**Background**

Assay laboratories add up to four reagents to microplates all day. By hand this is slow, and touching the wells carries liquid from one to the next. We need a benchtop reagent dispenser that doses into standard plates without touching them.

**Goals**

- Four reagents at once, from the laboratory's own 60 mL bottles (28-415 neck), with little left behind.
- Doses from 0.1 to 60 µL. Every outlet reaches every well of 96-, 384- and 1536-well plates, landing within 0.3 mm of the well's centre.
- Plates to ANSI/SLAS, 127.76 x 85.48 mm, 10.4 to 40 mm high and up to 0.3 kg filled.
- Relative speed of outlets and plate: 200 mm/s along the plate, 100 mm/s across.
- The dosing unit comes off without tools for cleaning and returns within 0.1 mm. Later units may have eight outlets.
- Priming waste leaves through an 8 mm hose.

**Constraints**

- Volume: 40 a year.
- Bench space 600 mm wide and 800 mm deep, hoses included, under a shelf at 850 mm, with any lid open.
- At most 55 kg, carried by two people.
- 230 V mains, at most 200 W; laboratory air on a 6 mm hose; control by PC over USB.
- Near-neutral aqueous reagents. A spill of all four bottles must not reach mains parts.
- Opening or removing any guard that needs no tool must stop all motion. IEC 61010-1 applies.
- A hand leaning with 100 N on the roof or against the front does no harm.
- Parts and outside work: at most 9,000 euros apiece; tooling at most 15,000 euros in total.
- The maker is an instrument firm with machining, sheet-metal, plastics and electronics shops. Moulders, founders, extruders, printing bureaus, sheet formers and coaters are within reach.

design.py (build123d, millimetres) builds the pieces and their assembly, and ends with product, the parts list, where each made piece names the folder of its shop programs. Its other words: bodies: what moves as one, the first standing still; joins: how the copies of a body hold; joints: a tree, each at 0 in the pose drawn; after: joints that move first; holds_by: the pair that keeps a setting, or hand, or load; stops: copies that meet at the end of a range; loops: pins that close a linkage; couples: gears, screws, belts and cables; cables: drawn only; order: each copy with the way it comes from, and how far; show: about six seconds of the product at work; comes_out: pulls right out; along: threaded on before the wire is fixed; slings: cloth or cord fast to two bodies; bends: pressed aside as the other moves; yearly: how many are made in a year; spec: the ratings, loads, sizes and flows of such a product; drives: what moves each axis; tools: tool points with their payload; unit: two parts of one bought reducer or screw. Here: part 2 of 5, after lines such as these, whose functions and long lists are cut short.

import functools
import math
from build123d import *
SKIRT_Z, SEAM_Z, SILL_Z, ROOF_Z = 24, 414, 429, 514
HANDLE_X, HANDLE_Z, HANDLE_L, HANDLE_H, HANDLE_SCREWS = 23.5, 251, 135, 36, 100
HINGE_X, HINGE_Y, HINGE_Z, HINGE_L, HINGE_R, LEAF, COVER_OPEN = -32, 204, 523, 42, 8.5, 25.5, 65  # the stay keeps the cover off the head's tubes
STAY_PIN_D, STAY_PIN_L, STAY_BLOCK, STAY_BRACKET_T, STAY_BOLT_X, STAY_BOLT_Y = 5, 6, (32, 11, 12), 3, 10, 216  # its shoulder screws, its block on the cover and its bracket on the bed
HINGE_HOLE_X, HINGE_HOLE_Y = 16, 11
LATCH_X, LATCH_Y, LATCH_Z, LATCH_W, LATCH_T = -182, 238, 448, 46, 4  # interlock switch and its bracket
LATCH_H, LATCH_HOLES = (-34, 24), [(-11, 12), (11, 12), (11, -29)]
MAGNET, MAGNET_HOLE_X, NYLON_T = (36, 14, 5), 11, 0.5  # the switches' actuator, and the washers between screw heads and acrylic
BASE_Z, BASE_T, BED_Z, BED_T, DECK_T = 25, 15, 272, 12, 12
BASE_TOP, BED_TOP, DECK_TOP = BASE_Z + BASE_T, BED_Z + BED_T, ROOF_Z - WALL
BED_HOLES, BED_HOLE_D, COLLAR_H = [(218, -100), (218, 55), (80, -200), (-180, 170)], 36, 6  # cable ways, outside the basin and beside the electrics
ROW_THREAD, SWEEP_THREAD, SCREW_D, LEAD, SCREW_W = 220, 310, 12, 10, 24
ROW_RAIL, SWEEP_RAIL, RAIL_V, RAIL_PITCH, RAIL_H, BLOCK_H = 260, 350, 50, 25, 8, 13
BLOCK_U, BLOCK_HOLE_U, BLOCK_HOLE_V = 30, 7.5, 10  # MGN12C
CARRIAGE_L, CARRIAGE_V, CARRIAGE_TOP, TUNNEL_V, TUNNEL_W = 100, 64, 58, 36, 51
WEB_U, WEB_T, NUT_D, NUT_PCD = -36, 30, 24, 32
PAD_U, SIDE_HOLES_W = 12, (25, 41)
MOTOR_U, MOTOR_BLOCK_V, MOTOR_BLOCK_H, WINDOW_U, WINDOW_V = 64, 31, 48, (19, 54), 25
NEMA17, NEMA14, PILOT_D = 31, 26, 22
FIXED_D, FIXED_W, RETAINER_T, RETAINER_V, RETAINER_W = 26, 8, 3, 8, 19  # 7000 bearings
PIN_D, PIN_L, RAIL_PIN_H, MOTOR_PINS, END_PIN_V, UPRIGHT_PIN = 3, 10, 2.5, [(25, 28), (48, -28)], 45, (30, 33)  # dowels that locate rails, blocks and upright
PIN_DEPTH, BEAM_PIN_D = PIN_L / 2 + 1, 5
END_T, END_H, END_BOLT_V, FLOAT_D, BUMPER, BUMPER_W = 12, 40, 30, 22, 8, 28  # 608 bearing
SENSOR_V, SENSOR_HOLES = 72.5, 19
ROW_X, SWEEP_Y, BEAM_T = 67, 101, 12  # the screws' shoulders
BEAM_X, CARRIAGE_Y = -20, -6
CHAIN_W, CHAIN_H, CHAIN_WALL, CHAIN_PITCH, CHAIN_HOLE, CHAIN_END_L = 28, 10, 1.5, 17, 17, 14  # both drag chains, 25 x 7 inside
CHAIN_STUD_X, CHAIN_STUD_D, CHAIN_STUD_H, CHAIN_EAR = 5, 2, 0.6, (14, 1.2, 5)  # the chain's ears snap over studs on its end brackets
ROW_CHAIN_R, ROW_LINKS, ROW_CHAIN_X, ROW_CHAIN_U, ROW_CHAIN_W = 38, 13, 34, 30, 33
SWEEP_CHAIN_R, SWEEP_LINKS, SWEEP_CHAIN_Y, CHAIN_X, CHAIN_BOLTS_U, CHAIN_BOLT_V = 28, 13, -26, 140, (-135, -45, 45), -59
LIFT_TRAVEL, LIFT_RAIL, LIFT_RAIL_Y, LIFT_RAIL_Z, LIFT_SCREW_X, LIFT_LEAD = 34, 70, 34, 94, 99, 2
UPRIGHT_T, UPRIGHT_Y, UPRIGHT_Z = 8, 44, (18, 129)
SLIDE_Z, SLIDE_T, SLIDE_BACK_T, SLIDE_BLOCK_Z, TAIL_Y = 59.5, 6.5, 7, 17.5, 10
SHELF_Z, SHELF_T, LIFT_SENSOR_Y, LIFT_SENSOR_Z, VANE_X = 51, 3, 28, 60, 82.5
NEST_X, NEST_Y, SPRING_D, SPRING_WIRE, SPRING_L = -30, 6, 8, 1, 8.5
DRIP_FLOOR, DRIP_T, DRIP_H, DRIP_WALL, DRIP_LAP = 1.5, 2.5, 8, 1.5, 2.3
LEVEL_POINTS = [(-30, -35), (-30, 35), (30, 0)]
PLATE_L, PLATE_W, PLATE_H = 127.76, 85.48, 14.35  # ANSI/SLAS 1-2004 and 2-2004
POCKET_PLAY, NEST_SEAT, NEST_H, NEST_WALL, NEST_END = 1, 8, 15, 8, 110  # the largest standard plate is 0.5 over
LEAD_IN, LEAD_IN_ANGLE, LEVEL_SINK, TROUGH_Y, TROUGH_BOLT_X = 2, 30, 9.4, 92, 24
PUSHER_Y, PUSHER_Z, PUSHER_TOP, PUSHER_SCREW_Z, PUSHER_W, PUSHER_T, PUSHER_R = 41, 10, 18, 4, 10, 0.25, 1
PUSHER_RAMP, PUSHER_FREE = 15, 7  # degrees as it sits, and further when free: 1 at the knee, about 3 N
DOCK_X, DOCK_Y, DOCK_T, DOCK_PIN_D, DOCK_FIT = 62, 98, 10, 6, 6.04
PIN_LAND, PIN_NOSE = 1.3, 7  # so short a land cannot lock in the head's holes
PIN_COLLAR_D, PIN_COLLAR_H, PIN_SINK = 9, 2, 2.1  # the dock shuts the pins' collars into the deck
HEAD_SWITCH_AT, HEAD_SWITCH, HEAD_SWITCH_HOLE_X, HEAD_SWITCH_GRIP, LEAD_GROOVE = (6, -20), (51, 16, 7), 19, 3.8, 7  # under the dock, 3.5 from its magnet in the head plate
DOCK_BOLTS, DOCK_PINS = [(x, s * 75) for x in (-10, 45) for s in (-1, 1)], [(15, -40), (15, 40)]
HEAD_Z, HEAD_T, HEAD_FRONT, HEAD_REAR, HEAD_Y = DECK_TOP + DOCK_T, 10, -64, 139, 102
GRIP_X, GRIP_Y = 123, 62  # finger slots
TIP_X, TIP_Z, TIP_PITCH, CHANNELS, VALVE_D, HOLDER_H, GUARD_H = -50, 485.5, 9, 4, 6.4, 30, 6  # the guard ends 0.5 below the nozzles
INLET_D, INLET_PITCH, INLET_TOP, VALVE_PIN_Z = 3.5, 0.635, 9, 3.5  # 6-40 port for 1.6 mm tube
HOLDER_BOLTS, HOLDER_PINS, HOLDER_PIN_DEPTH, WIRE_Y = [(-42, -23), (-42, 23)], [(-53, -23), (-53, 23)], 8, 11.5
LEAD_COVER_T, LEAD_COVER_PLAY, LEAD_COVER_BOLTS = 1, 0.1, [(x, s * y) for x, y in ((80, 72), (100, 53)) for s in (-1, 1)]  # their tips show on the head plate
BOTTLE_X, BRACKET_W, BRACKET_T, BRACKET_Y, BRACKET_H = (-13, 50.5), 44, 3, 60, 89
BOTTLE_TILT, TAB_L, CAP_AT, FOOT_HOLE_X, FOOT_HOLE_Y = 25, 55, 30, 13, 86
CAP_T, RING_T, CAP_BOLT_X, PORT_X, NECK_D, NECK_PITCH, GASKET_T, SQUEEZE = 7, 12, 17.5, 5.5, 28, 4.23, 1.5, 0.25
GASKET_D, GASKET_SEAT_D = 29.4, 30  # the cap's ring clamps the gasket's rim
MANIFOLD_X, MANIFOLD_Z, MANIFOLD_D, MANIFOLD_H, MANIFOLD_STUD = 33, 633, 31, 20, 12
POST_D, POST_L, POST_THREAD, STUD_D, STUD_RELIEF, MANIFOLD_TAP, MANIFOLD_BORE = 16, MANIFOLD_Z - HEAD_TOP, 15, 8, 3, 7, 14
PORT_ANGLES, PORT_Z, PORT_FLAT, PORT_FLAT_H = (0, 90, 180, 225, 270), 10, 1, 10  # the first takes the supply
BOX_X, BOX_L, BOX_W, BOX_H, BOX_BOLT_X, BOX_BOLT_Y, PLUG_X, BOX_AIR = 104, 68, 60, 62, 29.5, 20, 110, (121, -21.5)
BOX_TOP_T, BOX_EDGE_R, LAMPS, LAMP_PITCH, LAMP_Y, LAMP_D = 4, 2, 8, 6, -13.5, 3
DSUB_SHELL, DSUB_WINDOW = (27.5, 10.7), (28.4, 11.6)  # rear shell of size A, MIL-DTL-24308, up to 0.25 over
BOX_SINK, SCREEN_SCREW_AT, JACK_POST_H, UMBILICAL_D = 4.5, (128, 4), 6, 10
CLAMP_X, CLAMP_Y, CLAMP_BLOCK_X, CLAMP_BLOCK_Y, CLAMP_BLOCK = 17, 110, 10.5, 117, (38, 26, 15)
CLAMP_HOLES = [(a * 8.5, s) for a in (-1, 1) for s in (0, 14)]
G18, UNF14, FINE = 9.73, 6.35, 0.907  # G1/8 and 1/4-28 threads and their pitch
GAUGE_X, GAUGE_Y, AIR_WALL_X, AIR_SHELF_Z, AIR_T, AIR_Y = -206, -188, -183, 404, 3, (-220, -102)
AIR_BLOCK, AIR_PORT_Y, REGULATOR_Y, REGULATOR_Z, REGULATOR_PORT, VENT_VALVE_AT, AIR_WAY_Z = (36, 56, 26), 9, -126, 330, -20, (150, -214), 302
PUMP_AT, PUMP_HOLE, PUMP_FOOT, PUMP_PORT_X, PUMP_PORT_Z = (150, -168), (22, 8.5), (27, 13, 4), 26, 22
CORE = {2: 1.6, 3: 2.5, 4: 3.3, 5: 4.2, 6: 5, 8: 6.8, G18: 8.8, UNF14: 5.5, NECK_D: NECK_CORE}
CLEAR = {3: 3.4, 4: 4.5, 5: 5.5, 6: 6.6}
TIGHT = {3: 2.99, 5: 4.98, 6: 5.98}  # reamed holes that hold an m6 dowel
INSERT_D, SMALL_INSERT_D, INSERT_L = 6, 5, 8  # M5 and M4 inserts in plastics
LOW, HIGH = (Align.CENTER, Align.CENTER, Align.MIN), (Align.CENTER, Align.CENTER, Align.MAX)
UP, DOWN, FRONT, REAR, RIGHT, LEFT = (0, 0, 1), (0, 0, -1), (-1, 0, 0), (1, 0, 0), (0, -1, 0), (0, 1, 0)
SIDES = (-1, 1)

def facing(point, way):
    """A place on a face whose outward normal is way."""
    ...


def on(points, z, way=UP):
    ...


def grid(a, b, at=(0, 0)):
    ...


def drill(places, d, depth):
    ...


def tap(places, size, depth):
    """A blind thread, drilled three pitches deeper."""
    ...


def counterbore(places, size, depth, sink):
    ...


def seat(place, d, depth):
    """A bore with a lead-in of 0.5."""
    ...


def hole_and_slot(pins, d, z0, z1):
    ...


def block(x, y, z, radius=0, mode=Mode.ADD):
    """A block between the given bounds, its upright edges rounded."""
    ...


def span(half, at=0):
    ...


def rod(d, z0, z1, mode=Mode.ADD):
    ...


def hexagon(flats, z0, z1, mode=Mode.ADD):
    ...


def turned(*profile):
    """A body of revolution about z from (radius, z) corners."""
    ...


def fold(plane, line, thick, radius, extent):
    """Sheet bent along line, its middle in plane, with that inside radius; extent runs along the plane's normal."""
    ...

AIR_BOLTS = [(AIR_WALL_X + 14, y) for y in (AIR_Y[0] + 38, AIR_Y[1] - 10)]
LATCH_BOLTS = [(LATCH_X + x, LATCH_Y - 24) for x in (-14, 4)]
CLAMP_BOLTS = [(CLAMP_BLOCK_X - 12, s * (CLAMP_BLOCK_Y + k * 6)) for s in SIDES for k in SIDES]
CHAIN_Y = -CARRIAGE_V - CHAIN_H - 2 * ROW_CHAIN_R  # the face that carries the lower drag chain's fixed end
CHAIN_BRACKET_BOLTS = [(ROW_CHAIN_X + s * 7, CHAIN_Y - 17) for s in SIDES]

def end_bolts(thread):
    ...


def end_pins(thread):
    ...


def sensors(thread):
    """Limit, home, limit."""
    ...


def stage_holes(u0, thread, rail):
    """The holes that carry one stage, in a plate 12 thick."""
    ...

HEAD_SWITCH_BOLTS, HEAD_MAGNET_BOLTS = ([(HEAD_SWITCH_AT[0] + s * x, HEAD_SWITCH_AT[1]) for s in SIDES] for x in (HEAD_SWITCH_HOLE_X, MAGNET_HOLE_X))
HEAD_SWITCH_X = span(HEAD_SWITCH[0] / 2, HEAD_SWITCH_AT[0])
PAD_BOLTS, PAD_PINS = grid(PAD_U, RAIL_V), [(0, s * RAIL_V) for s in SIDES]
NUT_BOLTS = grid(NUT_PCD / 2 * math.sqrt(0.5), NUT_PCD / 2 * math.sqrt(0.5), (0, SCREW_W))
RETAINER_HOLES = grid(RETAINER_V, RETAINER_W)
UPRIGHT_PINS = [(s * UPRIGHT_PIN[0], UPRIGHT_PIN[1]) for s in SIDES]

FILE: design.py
def make_retainer():
    with BuildPart() as ring:
        block(span(FIXED_D / 2 + 4), span(RETAINER_W + 4.5), (0, RETAINER_T), 6)
        rod(PILOT_D, 0, RETAINER_T, Mode.SUBTRACT)
        drill(on(RETAINER_HOLES, RETAINER_T), CLEAR[3], RETAINER_T)
    return ring.part


def make_end_block():
    with BuildPart() as end:
        block((-END_T, 0), span(RAIL_V + 10), (0, END_H))
        seat(facing((0, 0, SCREW_W), REAR), FLOAT_D, END_T)  # the 608 floats in it
        drill(on(end_bolts(0), END_H), CLEAR[5], END_H)
        hole_and_slot(end_pins(0), PIN_D, 0, PIN_DEPTH)
    return end.part


BEAM_BOLTS, BEAM_PINS = ([(v - SWEEP_Y, -u) for u, v in points] for points in (PAD_BOLTS, PAD_PINS))


def make_beam():
    """It lies along its own x, from the sweep screw's shoulder."""
    with BuildPart() as beam:
        block((-SWEEP_THREAD - END_T, MOTOR_U + 4), (-CARRIAGE_V - 2, SENSOR_V + 7.5), (0, BEAM_T), 3)
        stage_holes(0, SWEEP_THREAD, SWEEP_RAIL)
        drill(on(sensors(SWEEP_THREAD), BEAM_T), 7, BEAM_T)  # the sensors' leads
        counterbore(on(BEAM_BOLTS, BEAM_T), 5, BEAM_T, 6)
        hole_and_slot(BEAM_PINS, BEAM_PIN_D, 0, BEAM_T)
        drill(on([(u, CHAIN_BOLT_V) for u in CHAIN_BOLTS_U], BEAM_T), 4, BEAM_T)
    return beam.part


FLAG = (Plane.YZ, [(CARRIAGE_V + 0.5, 48), (CARRIAGE_V + 0.5, 33), (SENSOR_V, 33), (SENSOR_V, 8)], 1, 1)


def make_flag():
    with BuildPart() as flag:
        fold(*FLAG, span(PAD_U + 6))
        drill([facing((s * PAD_U, CARRIAGE_V + 1, SIDE_HOLES_W[1]), LEFT) for s in SIDES], CLEAR[4], 1)
    return flag.part


CHAIN_T = 3
CHAIN_BRACKET = (Plane.YZ, [(CHAIN_Y - 24, CHAIN_T / 2), (CHAIN_Y - CHAIN_T / 2, CHAIN_T / 2), (CHAIN_Y - CHAIN_T / 2, ROW_CHAIN_W + CHAIN_HOLE + 3)], CHAIN_T, CHAIN_T)


def make_chain_bracket():  # it stands on the bed and holds the lower drag chain's fixed end
    with BuildPart() as bracket:
        fold(*CHAIN_BRACKET, span(14, ROW_CHAIN_X))
        drill(on(CHAIN_BRACKET_BOLTS, CHAIN_T), CLEAR[4], CHAIN_T)
        drill([facing((ROW_CHAIN_X, CHAIN_Y, ROW_CHAIN_W + s * CHAIN_HOLE), LEFT) for s in SIDES], 3, CHAIN_T)
    return bracket.part


CHAIN_TRAY = (Plane.XZ, [(52, -CHAIN_T / 2), (CHAIN_X + 29, -CHAIN_T / 2), (CHAIN_X + 29, 16)], CHAIN_T, CHAIN_T)
CHAIN_TRAY_BOLTS = [(-CHAIN_BOLT_V, SWEEP_Y + u) for u in CHAIN_BOLTS_U]


def make_chain_tray():
    with BuildPart() as tray:
        fold(*CHAIN_TRAY, (-160, 44))
        drill(on(CHAIN_TRAY_BOLTS, 0), CLEAR[4], CHAIN_T)
        drill(on([(CHAIN_X + s * CHAIN_HOLE, SWEEP_CHAIN_Y) for s in SIDES], 0), 3, CHAIN_T)
    return tray.part


# ---- Lift and nest
UPRIGHT_BACK = CARRIAGE_V + UPRIGHT_T
SLIDE_BACK = CARRIAGE_V - BLOCK_H
UPRIGHT_BOLTS = [(s * PAD_U, w) for s in SIDES for w in SIDE_HOLES_W]
LIFT_RAIL_BOLTS = [(s * LIFT_RAIL_Y, LIFT_RAIL_Z + k * RAIL_PITCH) for s in SIDES for k in (-1, 0, 1)]
LIFT_SENSOR_BOLTS = [(LIFT_SENSOR_Y, LIFT_SENSOR_Z + s * SENSOR_HOLES / 2) for s in SIDES]
LIFT_BLOCK_BOLTS = [p for s in SIDES for p in grid(BLOCK_HOLE_V, BLOCK_HOLE_U, (s * LIFT_RAIL_Y, SLIDE_BLOCK_Z))]
LIFT_NUT_BOLTS = grid(8 * math.sqrt(0.5), 8 * math.sqrt(0.5), (LIFT_SCREW_X, 0))
LIFT_MOTOR_BOLTS = grid(NEMA14 / 2, NEMA14 / 2, (LIFT_SCREW_X, 0))
VANE_BOLTS = [(VANE_X, s * 5) for s in SIDES]
LEVEL_BOLTS = [(NEST_X + x, NEST_Y + y) for x, y in LEVEL_POINTS]


def make_upright():  # flat: its x is the machine's y, its y the height
    with BuildPart() as upright:
        block(span(UPRIGHT_Y), UPRIGHT_Z, (0, UPRIGHT_T), 3)
        block(span(TAIL_Y + 4), (SLIDE_Z, SLIDE_Z + SLIDE_T + LIFT_TRAVEL), (0, UPRIGHT_T), 3.5, Mode.SUBTRACT)  # its edges stop the slide
        drill(on(UPRIGHT_BOLTS, UPRIGHT_T), CLEAR[4], UPRIGHT_T)
        drill(on(LIFT_RAIL_BOLTS + LIFT_SENSOR_BOLTS, UPRIGHT_T), 3, UPRIGHT_T)
        hole_and_slot(UPRIGHT_PINS, PIN_D, 0, UPRIGHT_T)
    return upright.part


SHELF = (Plane.XZ, [(UPRIGHT_BACK + 1.5, UPRIGHT_Z[0]), (UPRIGHT_BACK + 1.5, SHELF_Z + 4.5), (CHAIN_X + 24, SHELF_Z + 4.5)], SHELF_T, 3)


def make_lift_shelf():
    with BuildPart() as shelf:
        fold(*SHELF, span(20))
        drill([facing((UPRIGHT_BACK + SHELF_T, y, z), REAR) for y, z in UPRIGHT_BOLTS], CLEAR[4], SHELF_T)
        drill(on(LIFT_MOTOR_BOLTS, SHELF_Z + 6), CLEAR[3], SHELF_T)
        drill(on([(LIFT_SCREW_X, 0)], SHELF_Z + 6), PILOT_D + 0.3, SHELF_T)  # NEMA 14 pilot
        block(span(4.5, LIFT_SCREW_X), (-20, 0), (SHELF_Z, SHELF_Z + 6), mode=Mode.SUBTRACT)  # the lead screw's way in
        drill(on([(CHAIN_X + s * CHAIN_HOLE, 0) for s in SIDES], SHELF_Z + 6), 3, SHELF_T)
    return shelf.part


def make_lift_slide():
    with BuildPart() as slide:
        block((NEST_X - 40, SLIDE_BACK), span(50), (0, SLIDE_T))
        block((SLIDE_BACK, LIFT_SCREW_X + 13), span(TAIL_Y), (0, SLIDE_T))
        ends = slide.edges().filter_by(Axis.Z)
        fillet([e for e in ends if abs(e.center().Y) < 20 or e.center().X < 0], 5.5)
        block((SLIDE_BACK - SLIDE_BACK_T, SLIDE_BACK), span(50), (SLIDE_T, 2 * SLIDE_BLOCK_Z - 4))
        drill([facing((SLIDE_BACK, y, z), REAR) for y, z in LIFT_BLOCK_BOLTS], CLEAR[3], SLIDE_BACK_T)
        drill(on([(LIFT_SCREW_X, 0)], SLIDE_T), 10.5, SLIDE_T)
        drill(on(LIFT_NUT_BOLTS + VANE_BOLTS, SLIDE_T), 3, SLIDE_T)
        drill(on(LEVEL_BOLTS, SLIDE_T), 4, SLIDE_T)
    return slide.part


VANE = (Plane.YZ, [(-10, 0.5), (LIFT_SENSOR_Y, 0.5), (LIFT_SENSOR_Y, -9)], 1, 1)


def make_vane():
    with BuildPart() as vane:
        fold(*VANE, span(3.5))
        drill(on([(0, y) for _, y in VANE_BOLTS], 1), CLEAR[3], 1)
    return vane.part


def make_level_spring():
    with BuildPart() as spring:
        rod(SPRING_D, 0, SPRING_L)
        rod(SPRING_D - 2 * SPRING_WIRE, 0, SPRING_L, Mode.SUBTRACT)
    return spring.part


POCKET_X, POCKET_Y = (-PLATE_W / 2 - POCKET_PLAY, PLATE_W / 2), (-PLATE_L / 2 - POCKET_PLAY, PLATE_L / 2)
PUSHERS = [Location((-PLATE_W / 2, s * PUSHER_Y, 0), (0, 0, 180)) for s in SIDES] + [Location((0, -PLATE_L / 2, 0), (0, 0, -90))]  # x points away from the plate's side
PUSHER_BACK = POCKET_PLAY + NEST_WALL
PUSHER_SCREW = facing((PUSHER_BACK, 0, PUSHER_SCREW_Z), REAR)
TROUGH_BOLTS = [(s * TROUGH_BOLT_X, TROUGH_Y) for s in SIDES]
NEST_PLAN = (POCKET_X[0] - NEST_WALL, POCKET_X[1] + NEST_WALL), (POCKET_Y[0] - NEST_WALL, NEST_END)


def make_drip_tray():
    """It is wider than the nest all round; collars as high as its wall keep spills from the screw holes, so it holds 120 mL."""
    grown = lambda lap: [(low - lap, high + lap) for low, high in NEST_PLAN]
    with BuildPart() as tray:
        block(*grown(DRIP_LAP), (0, DRIP_H), 7)
        block(*grown(DRIP_LAP - DRIP_WALL), (DRIP_FLOOR, DRIP_H), 5.5, Mode.SUBTRACT)
        with Locations(*on(LEVEL_POINTS, 0)):
            Cylinder(SPRING_D / 2 + 2.5, DRIP_H, align=LOW)
        drill(on(LEVEL_POINTS, DRIP_H), SPRING_D + 1, DRIP_H - DRIP_T)
        drill(on(LEVEL_POINTS, DRIP_T), CLEAR[4], DRIP_T)
    return tray.part


def nest_blank():
    """The nest before its lead-ins and countersinks."""
    rim = (NEST_SEAT, NEST_H)
    with BuildPart() as nest:
        block(*NEST_PLAN, (0, NEST_H), 4)
        block(POCKET_X, POCKET_Y, rim, mode=Mode.SUBTRACT)
        block(span(60), span(28), rim, mode=Mode.SUBTRACT)  # gripper reliefs
        for s in SIDES:
            for k in SIDES:  # corner reliefs
                block((s * 12, s * 60), (k * 54, k * 80), rim, 4.5, Mode.SUBTRACT)
        block(span(60), (POCKET_Y[1] + NEST_WALL, NEST_END + 5), rim, mode=Mode.SUBTRACT)
        with Locations(*[at * Pos(PUSHER_BACK / 2, 0, NEST_SEAT) for at in PUSHERS]):
            Box(PUSHER_BACK + 2, PUSHER_W + 2, NEST_H, align=LOW, mode=Mode.SUBTRACT)
        drill(on(LEVEL_POINTS, NEST_SEAT), CLEAR[4], NEST_SEAT)
        drill(on(TROUGH_BOLTS, NEST_SEAT), 3, NEST_SEAT)
        tap([at * PUSHER_SCREW for at in PUSHERS], 3, 7)
    return nest.part


LEAD_IN_H = LEAD_IN / math.tan(math.radians(LEAD_IN_ANGLE))


def make_nest():
    """The pushers press an ANSI/SLAS plate against three lands; its middle then lies at the origin."""
    with BuildPart() as nest:
        add(nest_blank())
        with BuildSketch(Plane.XY.offset(NEST_H - LEAD_IN_H)):
            with Locations((-POCKET_PLAY / 2, -POCKET_PLAY / 2)):
                Rectangle(PLATE_W + POCKET_PLAY, PLATE_L + POCKET_PLAY)
        extrude(amount=LEAD_IN_H, taper=-LEAD_IN_ANGLE, mode=Mode.SUBTRACT)
        with Locations(*on(LEVEL_POINTS, NEST_SEAT)):  # the springs hold these seats on the screws' cones, which centre the nest
            Cone(0, LEVEL_SINK / 2, LEVEL_SINK / 2, align=HIGH, mode=Mode.SUBTRACT)
    return nest.part


PUSHER_TAIL, PUSHER_TAIL_H = 40, 1.5  # degrees that the leaf's end turns away from the plate, and its drop below the knee


def pusher_line():
    """Up the nest's wall, over its top, and down as a ramp to a knee that bears on the plate's flange."""
    ramp, tail, back = math.radians(PUSHER_RAMP), math.radians(PUSHER_TAIL), PUSHER_BACK + PUSHER_T / 2
    knee = PUSHER_T / 2 - (PUSHER_R + PUSHER_T / 2) * (math.cos((tail - ramp) / 2) / math.cos((tail + ramp) / 2) - 1)
    return [(back, 0.5), (back, PUSHER_TOP), (knee + (PUSHER_TOP - PUSHER_Z) * math.tan(ramp), PUSHER_TOP), (knee, PUSHER_Z), (knee + PUSHER_TAIL_H * math.tan(tail), PUSHER_Z - PUSHER_TAIL_H)]


PUSHER = (Plane.XZ, pusher_line(), PUSHER_T, PUSHER_R)


def make_pusher():
    with BuildPart() as leaf:
        fold(*PUSHER, span(PUSHER_W / 2))
        drill([PUSHER_SCREW * Pos(0, 0, PUSHER_T)], 3.2, PUSHER_T)
    return leaf.part


TROUGH_H, TROUGH_FLOOR, TROUGH_GRIP, DRAIN_Y, DRAIN_Z = 10, 2.5, 6, 10, 5
DRAIN_PORT = facing((TROUGH_BOLT_X + 6, DRAIN_Y, DRAIN_Z), REAR)


def make_waste_trough():
    with BuildPart() as trough:
        block(span(TROUGH_BOLT_X + 6), span(18), (0, TROUGH_H), 3)
        block((-15, 15), span(16), (TROUGH_FLOOR, TROUGH_H), 3.5, Mode.SUBTRACT)
        counterbore(on([(x, 0) for x, _ in TROUGH_BOLTS], TROUGH_H), 3, TROUGH_H, TROUGH_H - TROUGH_GRIP)
        drill([DRAIN_PORT], INSERT_D, INSERT_L)
        drill([DRAIN_PORT], CORE[5], 16)
    return trough.part


# ---- Head
TIPS = [(TIP_X, (k - (CHANNELS - 1) / 2) * TIP_PITCH) for k in range(CHANNELS)]
BRACKET_BOLTS = [(x + k * FOOT_HOLE_X, s * FOOT_HOLE_Y) for s in SIDES for x in BOTTLE_X for k in SIDES]
BOX_BOLTS = grid(BOX_BOLT_X, BOX_BOLT_Y, (BOX_X, 0))
HOLDER_X, HOLDER_Y = (TIP_X - 8, TIP_X + 14), 28


def make_dock():
    with BuildPart() as dock:
        block(span(DOCK_X), span(DOCK_Y), (0, DOCK_T), 3)
        block((-DOCK_X - 20, HOLDER_X[1] + 3), span(HOLDER_Y + 3), (0, DOCK_T), 5.5, Mode.SUBTRACT)
        block((HEAD_SWITCH_X[0] - 3, HEAD_SWITCH_X[1] + 21), span(HEAD_SWITCH[1] / 2 + 1, HEAD_SWITCH_AT[1]), (0, HEAD_SWITCH[2] + 0.5), 5.5, Mode.SUBTRACT)  # shuts the head switch in
        counterbore(on(DOCK_BOLTS, DOCK_T), 5, DOCK_T, 6)
        hole_and_slot(DOCK_PINS, DOCK_PIN_D, 0, DOCK_T)
    return dock.part


def make_clamp_block():
    """For the left side; y = 0 is its middle."""
    length, width, height = CLAMP_BLOCK
    with BuildPart() as bar:
        block(span(length / 2), span(width / 2), (0, height), 2.5)
        counterbore(on([(x - CLAMP_BLOCK_X, y - CLAMP_BLOCK_Y) for x, y in CLAMP_BOLTS if y > 0], height), 4, height, 4)
        tap(on([(CLAMP_X - CLAMP_BLOCK_X + a, CLAMP_Y - CLAMP_BLOCK_Y + s) for a, s in CLAMP_HOLES], height), 3, 8)
    return bar.part


def lead_cover_outline(play):
    """A tongue under the valve leads' groove, whose tip lies on the tip holder, and a plate under their window."""
    (x0, x1), half, side = span(22 + play, BOX_X - 14), 78 + play, 5 + play
    with BuildSketch() as outline:
        Polygon((TIP_X + 10 - play, WIRE_Y + 0.5 - side), (x0, WIRE_Y + 0.5 - side), (x0, -half), (x1, -half), (x1, half), (x0, half), (x0, WIRE_Y + 0.5 + side), (TIP_X + 10 - play, WIRE_Y + 0.5 + side), align=None)
        fillet(outline.vertices(), 3.5)
    return outline.sketch


def make_lead_cover():
    with BuildPart() as cover:
        extrude(lead_cover_outline(0), LEAD_COVER_T, dir=UP)
        drill(on(LEAD_COVER_BOLTS, LEAD_COVER_T), CLEAR[3], LEAD_COVER_T)
    return cover.part


MAGNET_SINK = MAGNET[2] + 0.5


def make_head_plate():
    with BuildPart() as plate:
        block((HEAD_FRONT, HEAD_REAR), span(HEAD_Y), (0, HEAD_T), 9)
        for s in SIDES:
            block(span(7, GRIP_X), span(26, s * GRIP_Y), (0, HEAD_T), 6, Mode.SUBTRACT)
        block(span(4.5, TIP_X), span(18), (0, HEAD_T), 4, Mode.SUBTRACT)  # feed tubes
        block((TIP_X, TIP_X + 30), span(17.5), (0, 6), 3.5, Mode.SUBTRACT)  # valve plugs and leads
        block((TIP_X + 10, BOX_X - 8), span(4, WIRE_Y), (0, 6), 3.5, Mode.SUBTRACT)
        extrude(lead_cover_outline(0.5), LEAD_COVER_T + LEAD_COVER_PLAY, dir=UP, mode=Mode.SUBTRACT)
        drill(on(LEAD_COVER_BOLTS, HEAD_T), 3, HEAD_T)
        block((BOX_X - 24, BOX_X + 4), span(7, WIRE_Y), (0, HEAD_T), 6, Mode.SUBTRACT)
        block(span(MAGNET[0] / 2 + 1, HEAD_SWITCH_AT[0]), span(MAGNET[1] / 2 + 1, HEAD_SWITCH_AT[1]), (0, MAGNET_SINK), 3.5, Mode.SUBTRACT)  # the head switch's magnet
        drill(on(HEAD_MAGNET_BOLTS, HEAD_T), CLEAR[3], HEAD_T)
        counterbore(on(HOLDER_BOLTS, HEAD_T), 4, HEAD_T, 5)
        counterbore(on(BOX_BOLTS, 0, DOWN), 3, HEAD_T, BOX_SINK)
        counterbore(on([(MANIFOLD_X, 0)], 0, DOWN), 6, HEAD_T, 6.5)
        drill(on(BRACKET_BOLTS, HEAD_T), 4, HEAD_T)
        for at in on(DOCK_PINS, 0, DOWN):
            seat(at, DOCK_FIT, HEAD_T)
        drill(on(HOLDER_PINS, HEAD_T), TIGHT[3], HEAD_T)
    return plate.part


def make_tip_holder():  # z = 0 is its top
    with BuildPart() as holder:
        block(HOLDER_X, span(HOLDER_Y), (-HOLDER_H - GUARD_H, 0), 2)
        block(span(5, TIP_X), span(20), (-HOLDER_H - GUARD_H, -HOLDER_H), 4.5, Mode.SUBTRACT)  # set down, the head stands on the rim round the nozzles
        drill(on(TIPS, 0), VALVE_D, HOLDER_H - 3)
        drill(on(TIPS, 0), 3.2, HOLDER_H)
        tap(on(HOLDER_BOLTS, 0), 4, 9)
        hole_and_slot(HOLDER_PINS, PIN_D, -HOLDER_PIN_DEPTH, 0)
        drill([facing((HOLDER_X[0], y, -17), FRONT) for _, y in TIPS], 3, TIP_X - HOLDER_X[0])
    return holder.part


TILT = math.radians(BOTTLE_TILT)
BRACKET = (Plane.YZ, [(FOOT_HOLE_Y + 9, BRACKET_T / 2), (BRACKET_Y, BRACKET_T / 2), (BRACKET_Y, BRACKET_H), (BRACKET_Y + TAB_L * math.cos(TILT), BRACKET_H + TAB_L * math.sin(TILT))], BRACKET_T, BRACKET_T)
CAP_SEAT = Location((0, BRACKET_Y, BRACKET_H), (BOTTLE_TILT, 0, 0)) * Location((0, CAP_AT, -BRACKET_T / 2))
CAP_BOLTS = [(s * CAP_BOLT_X, 0) for s in SIDES]
BOSS_H, PORT_THREAD, PORT_FLOOR = 5, 8, 10.5


def make_bottle_bracket():
    with BuildPart() as bracket:
        fold(*BRACKET, span(BRACKET_W / 2))
        drill(on([(s * FOOT_HOLE_X, FOOT_HOLE_Y) for s in SIDES], BRACKET_T), CLEAR[4], BRACKET_T)
        drill([CAP_SEAT * at for at in on(CAP_BOLTS, BRACKET_T)], CLEAR[3], BRACKET_T)
        with BuildSketch(Plane(CAP_SEAT)):
            RectangleRounded(24, 15, 2)
        extrude(amount=BRACKET_T, mode=Mode.SUBTRACT)
    return bracket.part


def make_cap_body():
    with BuildPart() as cap:
        rod(48, -CAP_T, 0)
        block(span(11.5), span(7), (0, BOSS_H), 2)
        drill(on(CAP_BOLTS, 0), CLEAR[3], CAP_T)
        air, liquid = on([(PORT_X, 0)], BOSS_H), on([(-PORT_X, 0)], BOSS_H)
        drill(air, INSERT_D, INSERT_L)
        drill(air, 2.5, BOSS_H + CAP_T)
        drill(liquid, UNF14, PORT_THREAD)  # 1/4-28 flat-bottom port: the ferrule seals on its floor
        drill(liquid, CORE[UNF14], PORT_FLOOR)
        drill(liquid, 1.7, BOSS_H + CAP_T)
    return cap.part


def make_cap_ring():
    with BuildPart() as ring:
        with BuildSketch() as outline:
            Circle(22.5)
            Rectangle(51, 19)
            Rectangle(19, 51)
            fillet([v for v in outline.vertices() if math.hypot(v.X, v.Y) < 23], 3.2)
            fillet([v for v in outline.vertices() if math.hypot(v.X, v.Y) > 27], 1)
        extrude(amount=-RING_T)
        drill(on([(0, 0)], 0), NECK_D, RING_T)  # 28-415 bottle neck
        drill(on([(0, 0)], 0), GASKET_SEAT_D, GASKET_T - SQUEEZE)
        drill(on(CAP_BOLTS, 0), 3, RING_T)
    return ring.part


def make_cap_gasket():
    with BuildPart() as gasket:
        rod(GASKET_D, -GASKET_T, 0)
        rod(18, -GASKET_T, 0, Mode.SUBTRACT)
    return gasket.part


def make_manifold_post():
    with BuildPart() as bar:
        rod(POST_D, 0, POST_L)
        chamfer(bar.edges().filter_by(GeomType.CIRCLE), 0.5)
        tap(on([(0, 0)], 0, DOWN), 6, POST_THREAD)
        tap(on([(0, 0)], POST_L), STUD_D, POST_THREAD)
    return bar.part


MANIFOLD_PORTS = [Rot(0, 0, a) * facing((MANIFOLD_D / 2 - PORT_FLAT, 0, PORT_Z), REAR) for a in PORT_ANGLES]


def make_manifold():
    r, stud = MANIFOLD_D / 2, STUD_D / 2
    with BuildPart() as manifold:
        add(turned((0, -MANIFOLD_STUD), (stud - 1, -MANIFOLD_STUD), (stud, 1 - MANIFOLD_STUD), (stud, -STUD_RELIEF), (stud - 1, -STUD_RELIEF), (stud - 1, 0),
                   (r - 0.5, 0), (r, 0.5), (r, MANIFOLD_H - 0.5), (r - 0.5, MANIFOLD_H), (0, MANIFOLD_H)))
        drill(on([(0, 0)], MANIFOLD_H), G18, MANIFOLD_TAP)
        drill(on([(0, 0)], MANIFOLD_H), CORE[G18], MANIFOLD_BORE)
        with Locations(*[Rot(0, 0, a) * Pos(r, 0, PORT_Z) for a in PORT_ANGLES]):  # flats for the fittings' gaskets
            Box(2 * PORT_FLAT, r, PORT_FLAT_H, mode=Mode.SUBTRACT)
        drill(MANIFOLD_PORTS, 5, 5.5)
        drill(MANIFOLD_PORTS, CORE[5], 8)
        drill(MANIFOLD_PORTS, 2, r - PORT_FLAT - 2)
    return manifold.part


PLUG_BOLTS = [(PLUG_X + s * 16.65, 0) for s in SIDES]  # D-sub, shell size A
LAMP_HOLES = [(BOX_X + (k - (LAMPS - 1) / 2) * LAMP_PITCH, LAMP_Y) for k in range(LAMPS)]
SCREEN_SCREW = facing((SCREEN_SCREW_AT[0], -BOX_W / 2, SCREEN_SCREW_AT[1]), RIGHT)

def make_connector_box():
    with BuildPart() as box:
        block(span(BOX_L / 2, BOX_X), span(BOX_W / 2), (0, BOX_H), 3)
        fillet(box.faces().sort_by(Axis.Z)[-1].edges(), BOX_EDGE_R)
        block(span(BOX_L / 2 - 9, BOX_X), span(BOX_W / 2 - 4), (0, BOX_H - BOX_TOP_T), 6.5, Mode.SUBTRACT)
        block(span(DSUB_WINDOW[0] / 2, PLUG_X), span(DSUB_WINDOW[1] / 2), (BOX_H - BOX_TOP_T, BOX_H), 2.1, Mode.SUBTRACT)
        drill(on(PLUG_BOLTS, BOX_H), 3, BOX_TOP_T)
        drill(on([BOX_AIR], BOX_H), 7, BOX_TOP_T)
        drill(on(LAMP_HOLES, BOX_H), LAMP_D + 0.2, BOX_TOP_T)
        tap(on(BOX_BOLTS, 0, DOWN), 3, 8)
        tap([SCREEN_SCREW], 2, 4.5)
    return box.part


# ---- Air group and interlock
AIR_BRACKET = (Plane.XZ, [(AIR_WALL_X + 23, 1.5), (AIR_WALL_X - 1.5, 1.5), (AIR_WALL_X - 1.5, AIR_SHELF_Z - BED_TOP + 1.5), (GAUGE_X - 24, AIR_SHELF_Z - BED_TOP + 1.5)], AIR_T, 3)
AIR_BLOCK_BOLTS = [(GAUGE_X - 14, GAUGE_Y + s * 14) for s in SIDES]
REGULATOR_BOLTS = [(REGULATOR_Y + s * 11, REGULATOR_Z) for s in SIDES]


AIR_WAY = facing((AIR_WALL_X, GAUGE_Y - AIR_PORT_Y, AIR_WAY_Z), REAR)


def make_air_bracket():
    top = AIR_SHELF_Z - BED_TOP + AIR_T
    wall = lambda points: [facing((AIR_WALL_X, y, z - BED_TOP), REAR) for y, z in points]
    with BuildPart() as bracket:
        fold(*AIR_BRACKET, (-AIR_Y[1], -AIR_Y[0]))
        drill(on(AIR_BOLTS, AIR_T) + on(AIR_BLOCK_BOLTS, top) + wall(REGULATOR_BOLTS), CLEAR[4], AIR_T)
        drill(on([(GAUGE_X, GAUGE_Y)], top), 18, AIR_T)
        drill(on([(AIR_WALL_X - AIR_T - 20, REGULATOR_Y)], top), 23, AIR_T)
        drill(wall([(REGULATOR_Y, REGULATOR_Z + REGULATOR_PORT)]), 16, AIR_T)
        drill([Pos(0, 0, -BED_TOP) * AIR_WAY], 12, AIR_T)
    return bracket.part


AIR_ENDS = [facing((GAUGE_X, GAUGE_Y + s * AIR_BLOCK[1] / 2, -AIR_BLOCK[2] / 2), (0, s, 0)) for s in SIDES]
AIR_PORTS = on([(GAUGE_X, GAUGE_Y + s * AIR_PORT_Y) for s in SIDES], -AIR_BLOCK[2], DOWN)


def make_air_block():
    """One gallery joins regulator, gauge, relief valve, sensor and the line to the head."""
    width, length, height = AIR_BLOCK
    large = AIR_ENDS + on([(GAUGE_X, GAUGE_Y)], 0)
    with BuildPart() as bar:
        block(span(width / 2, GAUGE_X - 3), span(length / 2, GAUGE_Y), (-height, 0), 2)
        drill(large, G18, 7)
        drill(large, CORE[G18], 9.5)
        drill(AIR_PORTS, 5, 5.5)
        drill(AIR_PORTS + large[2:], CORE[5], height / 2)
        drill(AIR_ENDS[:1], 6, length)
        tap(on(AIR_BLOCK_BOLTS, 0), 4, 7)
    return bar.part


LATCH_BRACKET = (Plane.YZ, [(LATCH_Y - 35, LATCH_T / 2), (LATCH_Y + LATCH_T / 2, LATCH_T / 2), (LATCH_Y + LATCH_T / 2, LATCH_Z + 20 - BED_TOP)], LATCH_T, LATCH_T)
LATCH_SCREWS = [(LATCH_X + x, LATCH_Z + z) for x, z in LATCH_HOLES]


def make_interlock_bracket():
    with BuildPart() as bracket:
        fold(*LATCH_BRACKET, span(LATCH_W / 2, LATCH_X))
        with BuildSketch():  # slots set the gap to the magnet
            with Locations(*LATCH_BOLTS):
                SlotCenterToCenter(4, CLEAR[4], rotation=90)
        extrude(amount=LATCH_T, mode=Mode.SUBTRACT)
        drill([facing((x, LATCH_Y + LATCH_T, z - BED_TOP), LEFT) for x, z in LATCH_SCREWS], 3, LATCH_T)
    return bracket.part


# ---- Bought parts
def screw(size, length, head, height, key, domed):
    r = size / 2
    top = [(head / 2, 0.2 * height), (0.42 * head, 0.58 * height), (0.28 * head, height)] if domed else [(head / 2, 0.9 * height), (head / 2 - 0.1 * height, height)]
    with BuildPart() as part:
        add(turned((0, -length), (0.8 * r, -length), (r, 0.2 * r - length), (r, 0), (head / 2, 0), *top, (0, height)))
        hexagon(key, 0.4 * height, height, Mode.SUBTRACT)
    return part.part


@functools.cache
def make_cap_screw(size, length):  # ISO 4762
    return screw(size, length, {2: 3.8, 2.5: 4.5, 3: 5.5, 4: 7, 5: 8.5, 6: 10}[size], size, {2: 1.5, 2.5: 2, 3: 2.5, 4: 3, 5: 4, 6: 5}[size], False)


@functools.cache
def make_button_screw(size, length):  # ISO 7380
    return screw(size, length, 1.9 * size, 0.55 * size, {3: 2, 4: 2.5}[size], True)


@functools.cache
def make_security_screw():  # ISO 7380 M3 x 8 with a pin in its socket
    with BuildPart() as part:
        add(make_button_screw(3, 8))
        rod(0.7, 0, 1.5)
    return part.part


@functools.cache
def make_stay_pin():  # shoulder screw 5 x 6, M4
    with BuildPart() as part:
        add(turned((0, -8), (1.6, -8), (2, -7.6), (2, -2), (1.5, -2), (1.5, 0), (STAY_PIN_D / 2, 0), (STAY_PIN_D / 2, STAY_PIN_L), (4.5, STAY_PIN_L), (4.5, STAY_PIN_L + 4), (0, STAY_PIN_L + 4)))
        hexagon(2.5, STAY_PIN_L + 2, STAY_PIN_L + 4, Mode.SUBTRACT)
    return part.part


@functools.cache
def make_level_screw():  # ISO 10642 M4 x 25
    with BuildPart() as part:
        add(turned((0, -25), (1.6, -25), (2, -24.6), (2, -2.48), (LEVEL_HEAD / 2, 0), (0, 0)))
        hexagon(2.5, -1.8, 0, Mode.SUBTRACT)
    return part.part


LEVEL_HEAD = 8.96


def make_set_screw():
    with BuildPart() as part:
        rod(3, -5, 0)
        hexagon(1.5, -2, 0, Mode.SUBTRACT)
    return part.part


@functools.cache
def make_nut(bore, flats, height):
    with BuildPart() as nut:
        hexagon(flats, 0, height)
        rod(bore, 0, height, Mode.SUBTRACT)
    return nut.part


@functools.cache
def make_ring(bore, outside, height):
    """Washers, spacers, inserts and bearing rings."""
    return turned((bore / 2, 0), (outside / 2, 0), (outside / 2, height), (bore / 2, height))


@functools.cache
def make_insert(size=5, outside=INSERT_D):
    return turned((size / 2, -INSERT_L), (outside / 2, -INSERT_L), (outside / 2, 0), (size / 2, 0))


@functools.cache
def make_nylon_nut(size):  # ISO 10511
    flats, height = {3: (5.5, 4), 4: (7, 5)}[size]
    with BuildPart() as nut:
        hexagon(flats, 0, 0.8 * size)
        rod(flats - 0.4, 0.8 * size, height)
        rod(size, 0, height, Mode.SUBTRACT)
    return nut.part


LUG_T, LUG_L = 0.8, 18


@functools.cache
def make_lug():
    with BuildPart() as lug:
        rod(8, 0, LUG_T)
        block((0, 9), span(2), (0, LUG_T))
        with Locations(facing((LUG_L, 0, 2.1), REAR)):
            Cylinder(2, 10, align=HIGH)
        drill([facing((LUG_L, 0, 2.1), REAR)], 2.4, 6)
        rod(4.3, 0, LUG_T, Mode.SUBTRACT)
    return lug.part


@functools.cache
def make_dowel(d, length):
    r, c = d / 2, d / 10
    return turned((0, 0), (r - c, 0), (r, c), (r, length - c), (r - c, length), (0, length))


def make_dock_pin():
    land, low = DECK_T + DOCK_T + PIN_LAND, DECK_T - PIN_SINK
    collar = [(3, low), (PIN_COLLAR_D / 2, low), (PIN_COLLAR_D / 2, low + PIN_COLLAR_H), (3, low + PIN_COLLAR_H)]
    return turned((0, 0), (2.4, 0), (3, 0.6), *collar, (3, land), (1.5, land + PIN_NOSE - 1), (0.6, land + PIN_NOSE), (0, land + PIN_NOSE))


@functools.cache
def make_collar():
    r = BED_HOLE_D / 2
    return turned((r - 2, -BED_T - 2), (r, -BED_T - 2), (r + 1, -BED_T), (r, -BED_T), (r, 0), (r + 3, 0), (r + 3, 2), (r, COLLAR_H), (r - 2, COLLAR_H))


@functools.cache
def make_bumper(d, height):
    return turned((0, 0), (d / 2, 0), (0.42 * d, -height), (0, -height))


def make_snap_bush():
    with BuildPart() as bush:
        add(turned((5, -8), (5.7, -8), (6.4, -AIR_T - 0.6), (6.4, -AIR_T), (5.95, -AIR_T), (5.95, 0), (7.3, 0), (7.3, 1.5), (5, 1.5)))
        with Locations((0, 0, -8)):
            with PolarLocations(5.5, 4):  # slits between the fingers
                Box(4, 3, 8, align=LOW, mode=Mode.SUBTRACT)
    return bush.part


def make_foot():
    return turned((0, 0), (19, 0), (20, 1), (20, BASE_Z), (4, BASE_Z), (4, BASE_Z + 14), (0, BASE_Z + 14))


HANDLE_FLANGE, HANDLE_DEPTH = 2.5, 24


def make_handle():
    """x along it, y up, z out of the machine."""
    half, top = HANDLE_L / 2, BED_Z - HANDLE_Z
    with BuildPart() as handle:
        block(span(half + 8), (-HANDLE_H / 2 - 7, top + BED_T), (0, HANDLE_FLANGE), 3)
        block(span(half), (-HANDLE_H / 2, top), (-HANDLE_DEPTH, 0))
        with BuildSketch(Plane.YZ) as pocket:
            Polygon((-14, HANDLE_FLANGE), (-6, 3 - HANDLE_DEPTH), (top - 3, 3 - HANDLE_DEPTH), (top - 3, HANDLE_FLANGE), align=None)
            fillet(pocket.vertices().group_by(Axis.Y)[0], 4)
        extrude(amount=half - 4, both=True, mode=Mode.SUBTRACT)
        drill(on([(s * HANDLE_SCREWS / 2, top + BED_T / 2) for s in SIDES], HANDLE_FLANGE), CLEAR[4], HANDLE_FLANGE)
    return handle.part


LEAF_T, LEAF_FLOOR, KNUCKLE = HINGE_Z - ROOF_Z, 3.8, 11


def barrel(r, y0, y1, mode=Mode.ADD):
    with Locations(facing((0, (y0 + y1) / 2, 0), LEFT)):
        Cylinder(r, y1 - y0, mode=mode)


def hinge_leaf(way):
    half = HINGE_L / 2
    with BuildSketch(Plane.XY.offset(-LEAF_T)) as outline:
        Polygon(*[(way * x, way * y) for x, y in ((1, -half), (LEAF - 5, -half), (LEAF, 8 - half), (LEAF, half - 8), (LEAF - 5, half), (1, half))], align=None)
        fillet([v for v in outline.vertices() if abs(v.X) > 2], 5)
    leaf = extrude(outline.sketch, LEAF_T)
    fillet([e for e in leaf.edges().group_by(Axis.Z)[-1] if abs(e.center().X) > 2], 3.4)
    holes = on([(way * HINGE_HOLE_X, s * HINGE_HOLE_Y) for s in SIDES], 0)
    drill(holes, CLEAR[4], LEAF_T)
    drill(holes, 7.4, LEAF_T - LEAF_FLOOR)
    block(span(5, way * HINGE_HOLE_X), span(16), (-1, 0), 4, Mode.SUBTRACT)


def make_hinge_fixed():
    with BuildPart() as leaf:
        hinge_leaf(1)
        barrel(HINGE_R + 0.3, -KNUCKLE - 0.2, KNUCKLE + 0.2, Mode.SUBTRACT)
        for s in SIDES:
            barrel(HINGE_R, *sorted((s * (KNUCKLE + 0.2), s * HINGE_L / 2)))
            barrel(HINGE_R - 2, *span(0.5, s * HINGE_L / 2))
        barrel(3, -HINGE_L / 2, HINGE_L / 2)
    return leaf.part


def make_hinge_moving():
    with BuildPart() as leaf:
        hinge_leaf(-1)
        barrel(HINGE_R + 0.3, -HINGE_L, HINGE_L, Mode.SUBTRACT)
        barrel(HINGE_R, -KNUCKLE, KNUCKLE)
        block((-HINGE_R - 1, -4), span(KNUCKLE), (-LEAF_T, 0))
        barrel(3.03, -KNUCKLE, KNUCKLE, Mode.SUBTRACT)
    return leaf.part


def make_hinge_cap():
    with BuildPart() as cap:
        block(span(5.03), span(16.03), (-1, 0), 4)
        chamfer(cap.faces().sort_by(Axis.Z)[-1].edges(), 0.4)
    return cap.part


def rail_section(length, play, mode=Mode.ADD):
    w, n, h = 6 + play, 5 + play, RAIL_H
    half = [(w, -play), (w, 0.45 * h), (n, 0.58 * h), (n, 0.68 * h), (w, 0.8 * h), (w, h + play)]
    with BuildSketch(Plane.YZ) as section:
        Polygon(*half, *[(-y, z) for y, z in reversed(half)], align=None)
    extrude(section.sketch, length / 2, both=True, mode=mode)


RAIL_GRIP = 3.5


@functools.cache
def make_rail(length):  # MGN12
    with BuildPart() as rail:
        rail_section(length, 0)
        with Locations((0, 0, RAIL_H)):
            with GridLocations(RAIL_PITCH, 1, (length - 10) // RAIL_PITCH + 1, 1):
                CounterBoreHole(1.75, 3, RAIL_H - RAIL_GRIP)
    return rail.part


@functools.cache
def make_rail_block():
    with BuildPart() as runner:
        block(span(10.85), span(13.5), (3, BLOCK_H))
        block(span(17.35), span(13.1), (3, BLOCK_H - 0.5))  # end caps with wipers
        rail_section(40, 0.1, Mode.SUBTRACT)
        drill(on(grid(BLOCK_HOLE_U, BLOCK_HOLE_V), BLOCK_H), 3, 3.5)
    return runner.part


JOURNAL, DRIVE_END, NUT_FLANGE, COUPLING_U = 26, 12, 10, 27


def make_ball_screw(thread):
    r, end = SCREW_D / 2, -JOURNAL - DRIVE_END
    return turned((0, end), (3.5, end), (4, end + 0.5), (4, -JOURNAL), (5, -JOURNAL), (5, 0), (r, 0), (r, thread), (4, thread), (4, thread + 7),
                  (3.8, thread + 7), (3.8, thread + 7.9), (4, thread + 7.9), (4, thread + 9.5), (3.5, thread + 10), (0, thread + 10))


def make_ball_nut():
    with BuildPart() as nut:
        rod(40, 0, NUT_FLANGE)
        block(span(20), span(15), (0, NUT_FLANGE), mode=Mode.INTERSECT)
        rod(NUT_D - 0.02, -WEB_T, 0)
        rod(SCREW_D + 0.4, -WEB_T, NUT_FLANGE, Mode.SUBTRACT)
        drill(on([(v, w - SCREW_W) for v, w in NUT_BOLTS], NUT_FLANGE), CLEAR[4], NUT_FLANGE)
    return nut.part


def make_circlip():
    with BuildPart() as clip:
        add(make_ring(7.6, 10.6, 0.8))
        block((0, 6), span(0.8), (0, 0.8), mode=Mode.SUBTRACT)
    return clip.part


def make_lock_nut():
    with BuildPart() as nut:
        add(make_ring(10, 17, 8))
        block(span(7.5), span(9), (0, 8), mode=Mode.INTERSECT)
    return nut.part


COUPLING_SCREWS = [facing((6.6, 2, z), LEFT) for z in (3.5, 21.5)]


def make_coupling():
    with BuildPart() as coupling:
        add(turned((4, 0), (9.5, 0), (9.5, 8), (8, 8), (8, 17), (9.5, 17), (9.5, 25), (2.5, 25), (2.5, 12), (4, 12)))
        for z in ((0, 7), (18, 25)):  # slits of the clamping hubs
            block((0, 10), span(0.5), z, mode=Mode.SUBTRACT)
        drill(COUPLING_SCREWS, 2.5, 10)
        drill(COUPLING_SCREWS, 2.8, 2)
        drill([at * Pos(0, 0, 8) for at in COUPLING_SCREWS], 4.7, 8)
    return coupling.part


def motor_case(side, length, holes, shaft):
    with BuildSketch() as outline:
        Rectangle(side, side)
        chamfer(outline.vertices(), side / 10)
    extrude(outline.sketch, -length)
    rod(PILOT_D - 0.04, 0, 2)
    rod(shaft + 0.1, -12, 2, Mode.SUBTRACT)
    drill(on(grid(holes / 2, holes / 2), 0), 3, 4.5)


MOTOR_L, ENCODER_L, LIFT_MOTOR_L, LIFT_SCREW_L = 40, 16, 34, 62


def make_motor():  # NEMA 17
    with BuildPart() as motor:
        motor_case(42.3, MOTOR_L, NEMA17, 5)
    return motor.part


def make_encoder():
    with BuildPart() as case:
        block(span(20), span(20), (-MOTOR_L - ENCODER_L, -MOTOR_L), 6)
    return case.part


def make_motor_shaft():
    with BuildPart() as shaft:
        rod(5, -11.8, 24)
        block((2, 3), span(3), (9, 24), mode=Mode.SUBTRACT)
    return shaft.part


def make_lift_motor():  # NEMA 14
    with BuildPart() as motor:
        motor_case(35.2, LIFT_MOTOR_L, NEMA14, 8)
    return motor.part


def make_lift_screw():
    return turned((0, -11.8), (4, -11.8), (4, LIFT_SCREW_L - 1), (3, LIFT_SCREW_L), (0, LIFT_SCREW_L))


LIFT_NUT_T = 3.5


def make_lift_nut():
    with BuildPart() as nut:
        add(turned((4.1, -1.5), (5.1, -1.5), (5.1, 0), (11, 0), (11, LIFT_NUT_T), (5.1, LIFT_NUT_T), (5.1, 13.5), (4.1, 13.5)))
        drill(on([(x - LIFT_SCREW_X, y) for x, y in LIFT_NUT_BOLTS], LIFT_NUT_T), 3.4, LIFT_NUT_T)
    return nut.part


@functools.cache
def make_sensor():
    with BuildPart() as sensor:
        block(span(12.7), span(3.5), (0, 3), 3)
        block(span(3.5), span(6.7), (0, 14))
        block(span(4), span(2.5), (5, 14), mode=Mode.SUBTRACT)
        drill(on([(s * SENSOR_HOLES / 2, 0) for s in SIDES], 3), 3.2, 3)
    return sensor.part


@functools.cache
def make_chain_end():
    with BuildPart() as end:
        block(span(CHAIN_END_L / 2), span(CHAIN_HOLE + 3), (0, 2), 2)
        block(span(CHAIN_END_L / 2), span(CHAIN_W / 2), (0, CHAIN_H))
        block(span(CHAIN_END_L), span(CHAIN_W / 2 - CHAIN_WALL), (CHAIN_WALL, CHAIN_H - CHAIN_WALL), mode=Mode.SUBTRACT)
        drill(on([(0, s * CHAIN_HOLE) for s in SIDES], 2), CLEAR[3], 2)
        with Locations(*[facing((CHAIN_STUD_X, s * CHAIN_W / 2, CHAIN_H / 2), (0, s, 0)) for s in SIDES]):
            Cylinder(CHAIN_STUD_D / 2, CHAIN_STUD_H, align=LOW)
    return end.part


def chain_runs(radius, links, ahead):
    """The fixed and the moving run of a drag chain whose moving end stands ahead of its fixed end, toward the bend."""
    straight = links * CHAIN_PITCH - math.pi * radius
    return (straight + ahead) / 2, (straight - ahead) / 2


ROW_RUNS = chain_runs(ROW_CHAIN_R, ROW_LINKS, ROW_CHAIN_X - BEAM_X - ROW_CHAIN_U)
SWEEP_RUNS = chain_runs(SWEEP_CHAIN_R, SWEEP_LINKS, CARRIAGE_Y - SWEEP_CHAIN_Y)


def make_chain(radius, links, runs):
    """It leaves its fixed end along x and turns back above it."""
    apex, low = CHAIN_END_L / 2 + runs[0], CHAIN_H / 2
    with BuildPart() as chain:
        with BuildLine(Plane.XZ) as way:
            Line((CHAIN_END_L / 2, low), (apex, low))
            CenterArc((apex, low + radius), radius, -90, 180)
            Line((apex, low + 2 * radius), (apex - runs[1], low + 2 * radius))
        path = way.wires()[0]
        with BuildSketch(Plane((CHAIN_END_L / 2, 0, low), x_dir=LEFT, z_dir=REAR)):
            Rectangle(CHAIN_W, CHAIN_H)
            Rectangle(CHAIN_W - 2 * CHAIN_WALL, CHAIN_H - 2 * CHAIN_WALL, mode=Mode.SUBTRACT)
        sweep(path=path)
        with Locations(*[Plane(path @ ((k + 0.5) / links), x_dir=LEFT, z_dir=path % ((k + 0.5) / links)).location for k in range(links)]):  # the gaps between its cross bars
            Box(CHAIN_W - 2 * CHAIN_WALL, 2 * CHAIN_H, CHAIN_PITCH / 2, mode=Mode.SUBTRACT)
        (length, thick, high), side = CHAIN_EAR, CHAIN_W / 2
        for stud, z in ((CHAIN_STUD_X, low), (CHAIN_STUD_X + runs[0] - runs[1], low + 2 * radius)):
            root = stud - CHAIN_STUD_D + length
            for s in SIDES:
                block((root - 4, root), (s * side, s * (side + thick)), span(high / 2, z))
                block((root - length, root), (s * (side + 0.1), s * (side + 0.1 + thick)), span(high / 2, z))
                drill([facing((stud, s * (side + 0.1 + thick), z), (0, s, 0))], CHAIN_STUD_D + 0.1, thick)
    return chain.part


def make_pump():
    """Its compression ports lie along x, its motor toward +y."""
    half, width, foot = PUMP_FOOT
    with BuildPart() as pump:
        block(span(half), span(width), (0, foot), 3)
        block(span(15), span(width), (foot, 34), 3)
        with Locations(facing((0, 48, 19), LEFT)):
            Cylinder(12, 36, align=HIGH)
        with Locations(facing((0, 0, PUMP_PORT_Z), REAR)):
            Cylinder(4, 2 * PUMP_PORT_X)
        ports = [facing((s * PUMP_PORT_X, 0, PUMP_PORT_Z), (s, 0, 0)) for s in SIDES]
        drill(ports, 4, 8)
        drill(ports, 2, 14)
        drill(on([(s * PUMP_HOLE[0], s * PUMP_HOLE[1]) for s in SIDES], foot), CLEAR[4], foot)
    return pump.part


def make_microplate():
    with BuildPart() as plate:
        block(span(PLATE_W / 2), span(PLATE_L / 2), (0, 6.1), 3.2)
        block(span(PLATE_W / 2 - 1.8), span(PLATE_L / 2 - 1.8), (6.1, PLATE_H), 2)
        drill(on([((i - 3.5) * 9, (k - 5.5) * 9) for i in range(8) for k in range(12)], PLATE_H), 6.6, 11)
    return plate.part


VALVE_PINS = [facing((9, s * 1.25, VALVE_PIN_Z), REAR) for s in SIDES]


def make_valve():
    tip, r, floor = TIP_Z - HEAD_Z, VALVE_D / 2 - 0.02, INLET_TOP - 4.5
    with BuildPart() as valve:
        add(turned((0.1, tip), (0.65, tip), (0.65, -HOLDER_H - 1), (1.5, -HOLDER_H), (1.5, 3 - HOLDER_H), (r, 3 - HOLDER_H), (r, INLET_TOP), (INLET_D / 2, INLET_TOP), (INLET_D / 2, floor), (0.1, floor)))
        with Locations(*VALVE_PINS):
            Cylinder(0.32, 6.5, align=HIGH)
    return valve.part


@functools.cache
def make_valve_nut():  # its collet grips the feed tube and presses the tube's end on the port's floor
    with BuildPart() as nut:
        rod(INLET_D, -4.5, 1)
        hexagon(4, 1, 5)
        rod(1.6, -4.5, 5, Mode.SUBTRACT)
    return nut.part


@functools.cache
def make_valve_plug():
    with BuildPart() as plug:
        block((5, 12), span(2.7), span(1.5, VALVE_PIN_Z))
        drill(shifted(Pos(0.5, 0, 0), VALVE_PINS), 0.62, 5)
    return plug.part


BOTTLE_L, BOTTLE_D = 83, 39


def make_bottle():
    with BuildPart() as bottle:
        for wall, mode in ((0, Mode.ADD), (1, Mode.SUBTRACT)):
            r, neck = BOTTLE_D / 2 - wall, NECK_D / 2 - 4.5 * wall
            with BuildSketch(Plane.XZ) as half:
                Polygon((0, 0), (0, 1.5 + wall - BOTTLE_L), (13.5, wall - BOTTLE_L), (r, wall - BOTTLE_L), (r, -20 - wall), (neck + 1, -17 - wall), (neck + 1, -12), (neck, -12), (neck, 0), align=None)
                fillet(half.vertices().filter_by(lambda v: v.X > r - 0.1), 4.5 - wall)
            revolve(axis=Axis.Z, mode=mode)
        with Locations((0, 0, -13.5)):  # the bead under the thread
            Torus(NECK_D / 2 + 0.8, 1.3)
    return bottle.part


@functools.cache
def make_fitting(thread, tube):
    """A straight push-in fitting; its thread points to -z."""
    stud, flats, body, length = (4, 8, 7.6, FITTING_L) if thread == 5 else (6, 13, tube + 5.8, tube + 13)
    with BuildPart() as fitting:
        hexagon(flats, 0, 4)
        rod(thread, -stud, 0)
        rod(body, 4, length - 2)
        rod(tube + 0.2, 2, length, Mode.SUBTRACT)
        rod(tube + 2, length - 5, length, Mode.SUBTRACT)
        rod(2.2 if thread == 5 else tube - 1, -stud, 2, Mode.SUBTRACT)
    return fitting.part


FITTING_L = 13


CHECK_Z, CHECK_L = 8.5, 12


def make_check_fitting():
    outlet = facing((0, -CHECK_L, CHECK_Z), RIGHT)
    with BuildPart() as fitting:
        rod(5, -4, 0)
        hexagon(8, 0, 4)
        block(span(4), span(4), (4, CHECK_Z + 4), 1)
        with Locations(outlet):
            Cylinder(3.8, CHECK_L, align=HIGH)
        drill([outlet], 4.2, CHECK_L - 4)
        drill([outlet], 2, CHECK_L + 1)
        rod(2.2, -4, CHECK_Z, Mode.SUBTRACT)
    return fitting.part


def make_collet():
    return turned((2.1, FITTING_L - 5), (3, FITTING_L - 5), (3, FITTING_L - 1), (4, FITTING_L - 1), (4, FITTING_L), (2.1, FITTING_L))


TUBE_NUT_L = 6.5


def make_tube_nut():  # 1/4-28, with its ferrule
    return turned((0.8, -PORT_FLOOR), (2.4, -PORT_FLOOR), (2.4, -TUBE_NUT_L), (UNF14 / 2, -TUBE_NUT_L), (UNF14 / 2, 1), (4.2, 1), (4.2, 5), (3, 7), (0.8, 7))


ELBOW_Z, LEAD_D = 13, 6.35


def make_elbow():
    with BuildPart() as elbow:
        rod(G18, -6, 0)
        hexagon(12, 0, 4)
        rod(11, 4, ELBOW_Z)
        with Locations((0, 0, ELBOW_Z)):
            Sphere(5.5)
        with Locations(facing((0, -16, ELBOW_Z), RIGHT)):
            Cylinder(6.5, 14, align=HIGH)
        drill([facing((0, -16, ELBOW_Z), RIGHT)], LEAD_D - 0.35, 11)  # the collet bites into the tube
        drill([facing((0, -16, ELBOW_Z), RIGHT)], 4, 17)
        rod(4, -6, ELBOW_Z, Mode.SUBTRACT)
    return elbow.part


LEAD_START = (MANIFOLD_X, -5, MANIFOLD_Z + MANIFOLD_H + ELBOW_Z)
LEAD_END, LEAD_WAY = (29, -154, 560), Vector(0.12, -0.05, -1).normalized()


def make_air_lead():
    """The loose lead that hangs from the manifold."""
    bend = Vector(LEAD_START) + Vector(0, -14, 0)
    neck = Vector(LEAD_END) - LEAD_WAY * 12
    with BuildPart() as lead:
        with BuildLine():
            Line(LEAD_START, bend)
            Spline(bend, (23, -105, 668), (20, -141, 632), neck, tangents=(RIGHT, LEAD_WAY))
            Line(neck, LEAD_END)
        with BuildSketch(Plane(LEAD_START, z_dir=RIGHT)):
            Circle(LEAD_D / 2)
            Circle(2, mode=Mode.SUBTRACT)
        sweep()
    return lead.part


SEAL_Z = 15


def make_coupling_seal():
    with BuildPart() as seal:
        with Locations((0, 0, SEAL_Z)):
            Torus(3.45, 0.85)
    return seal.part
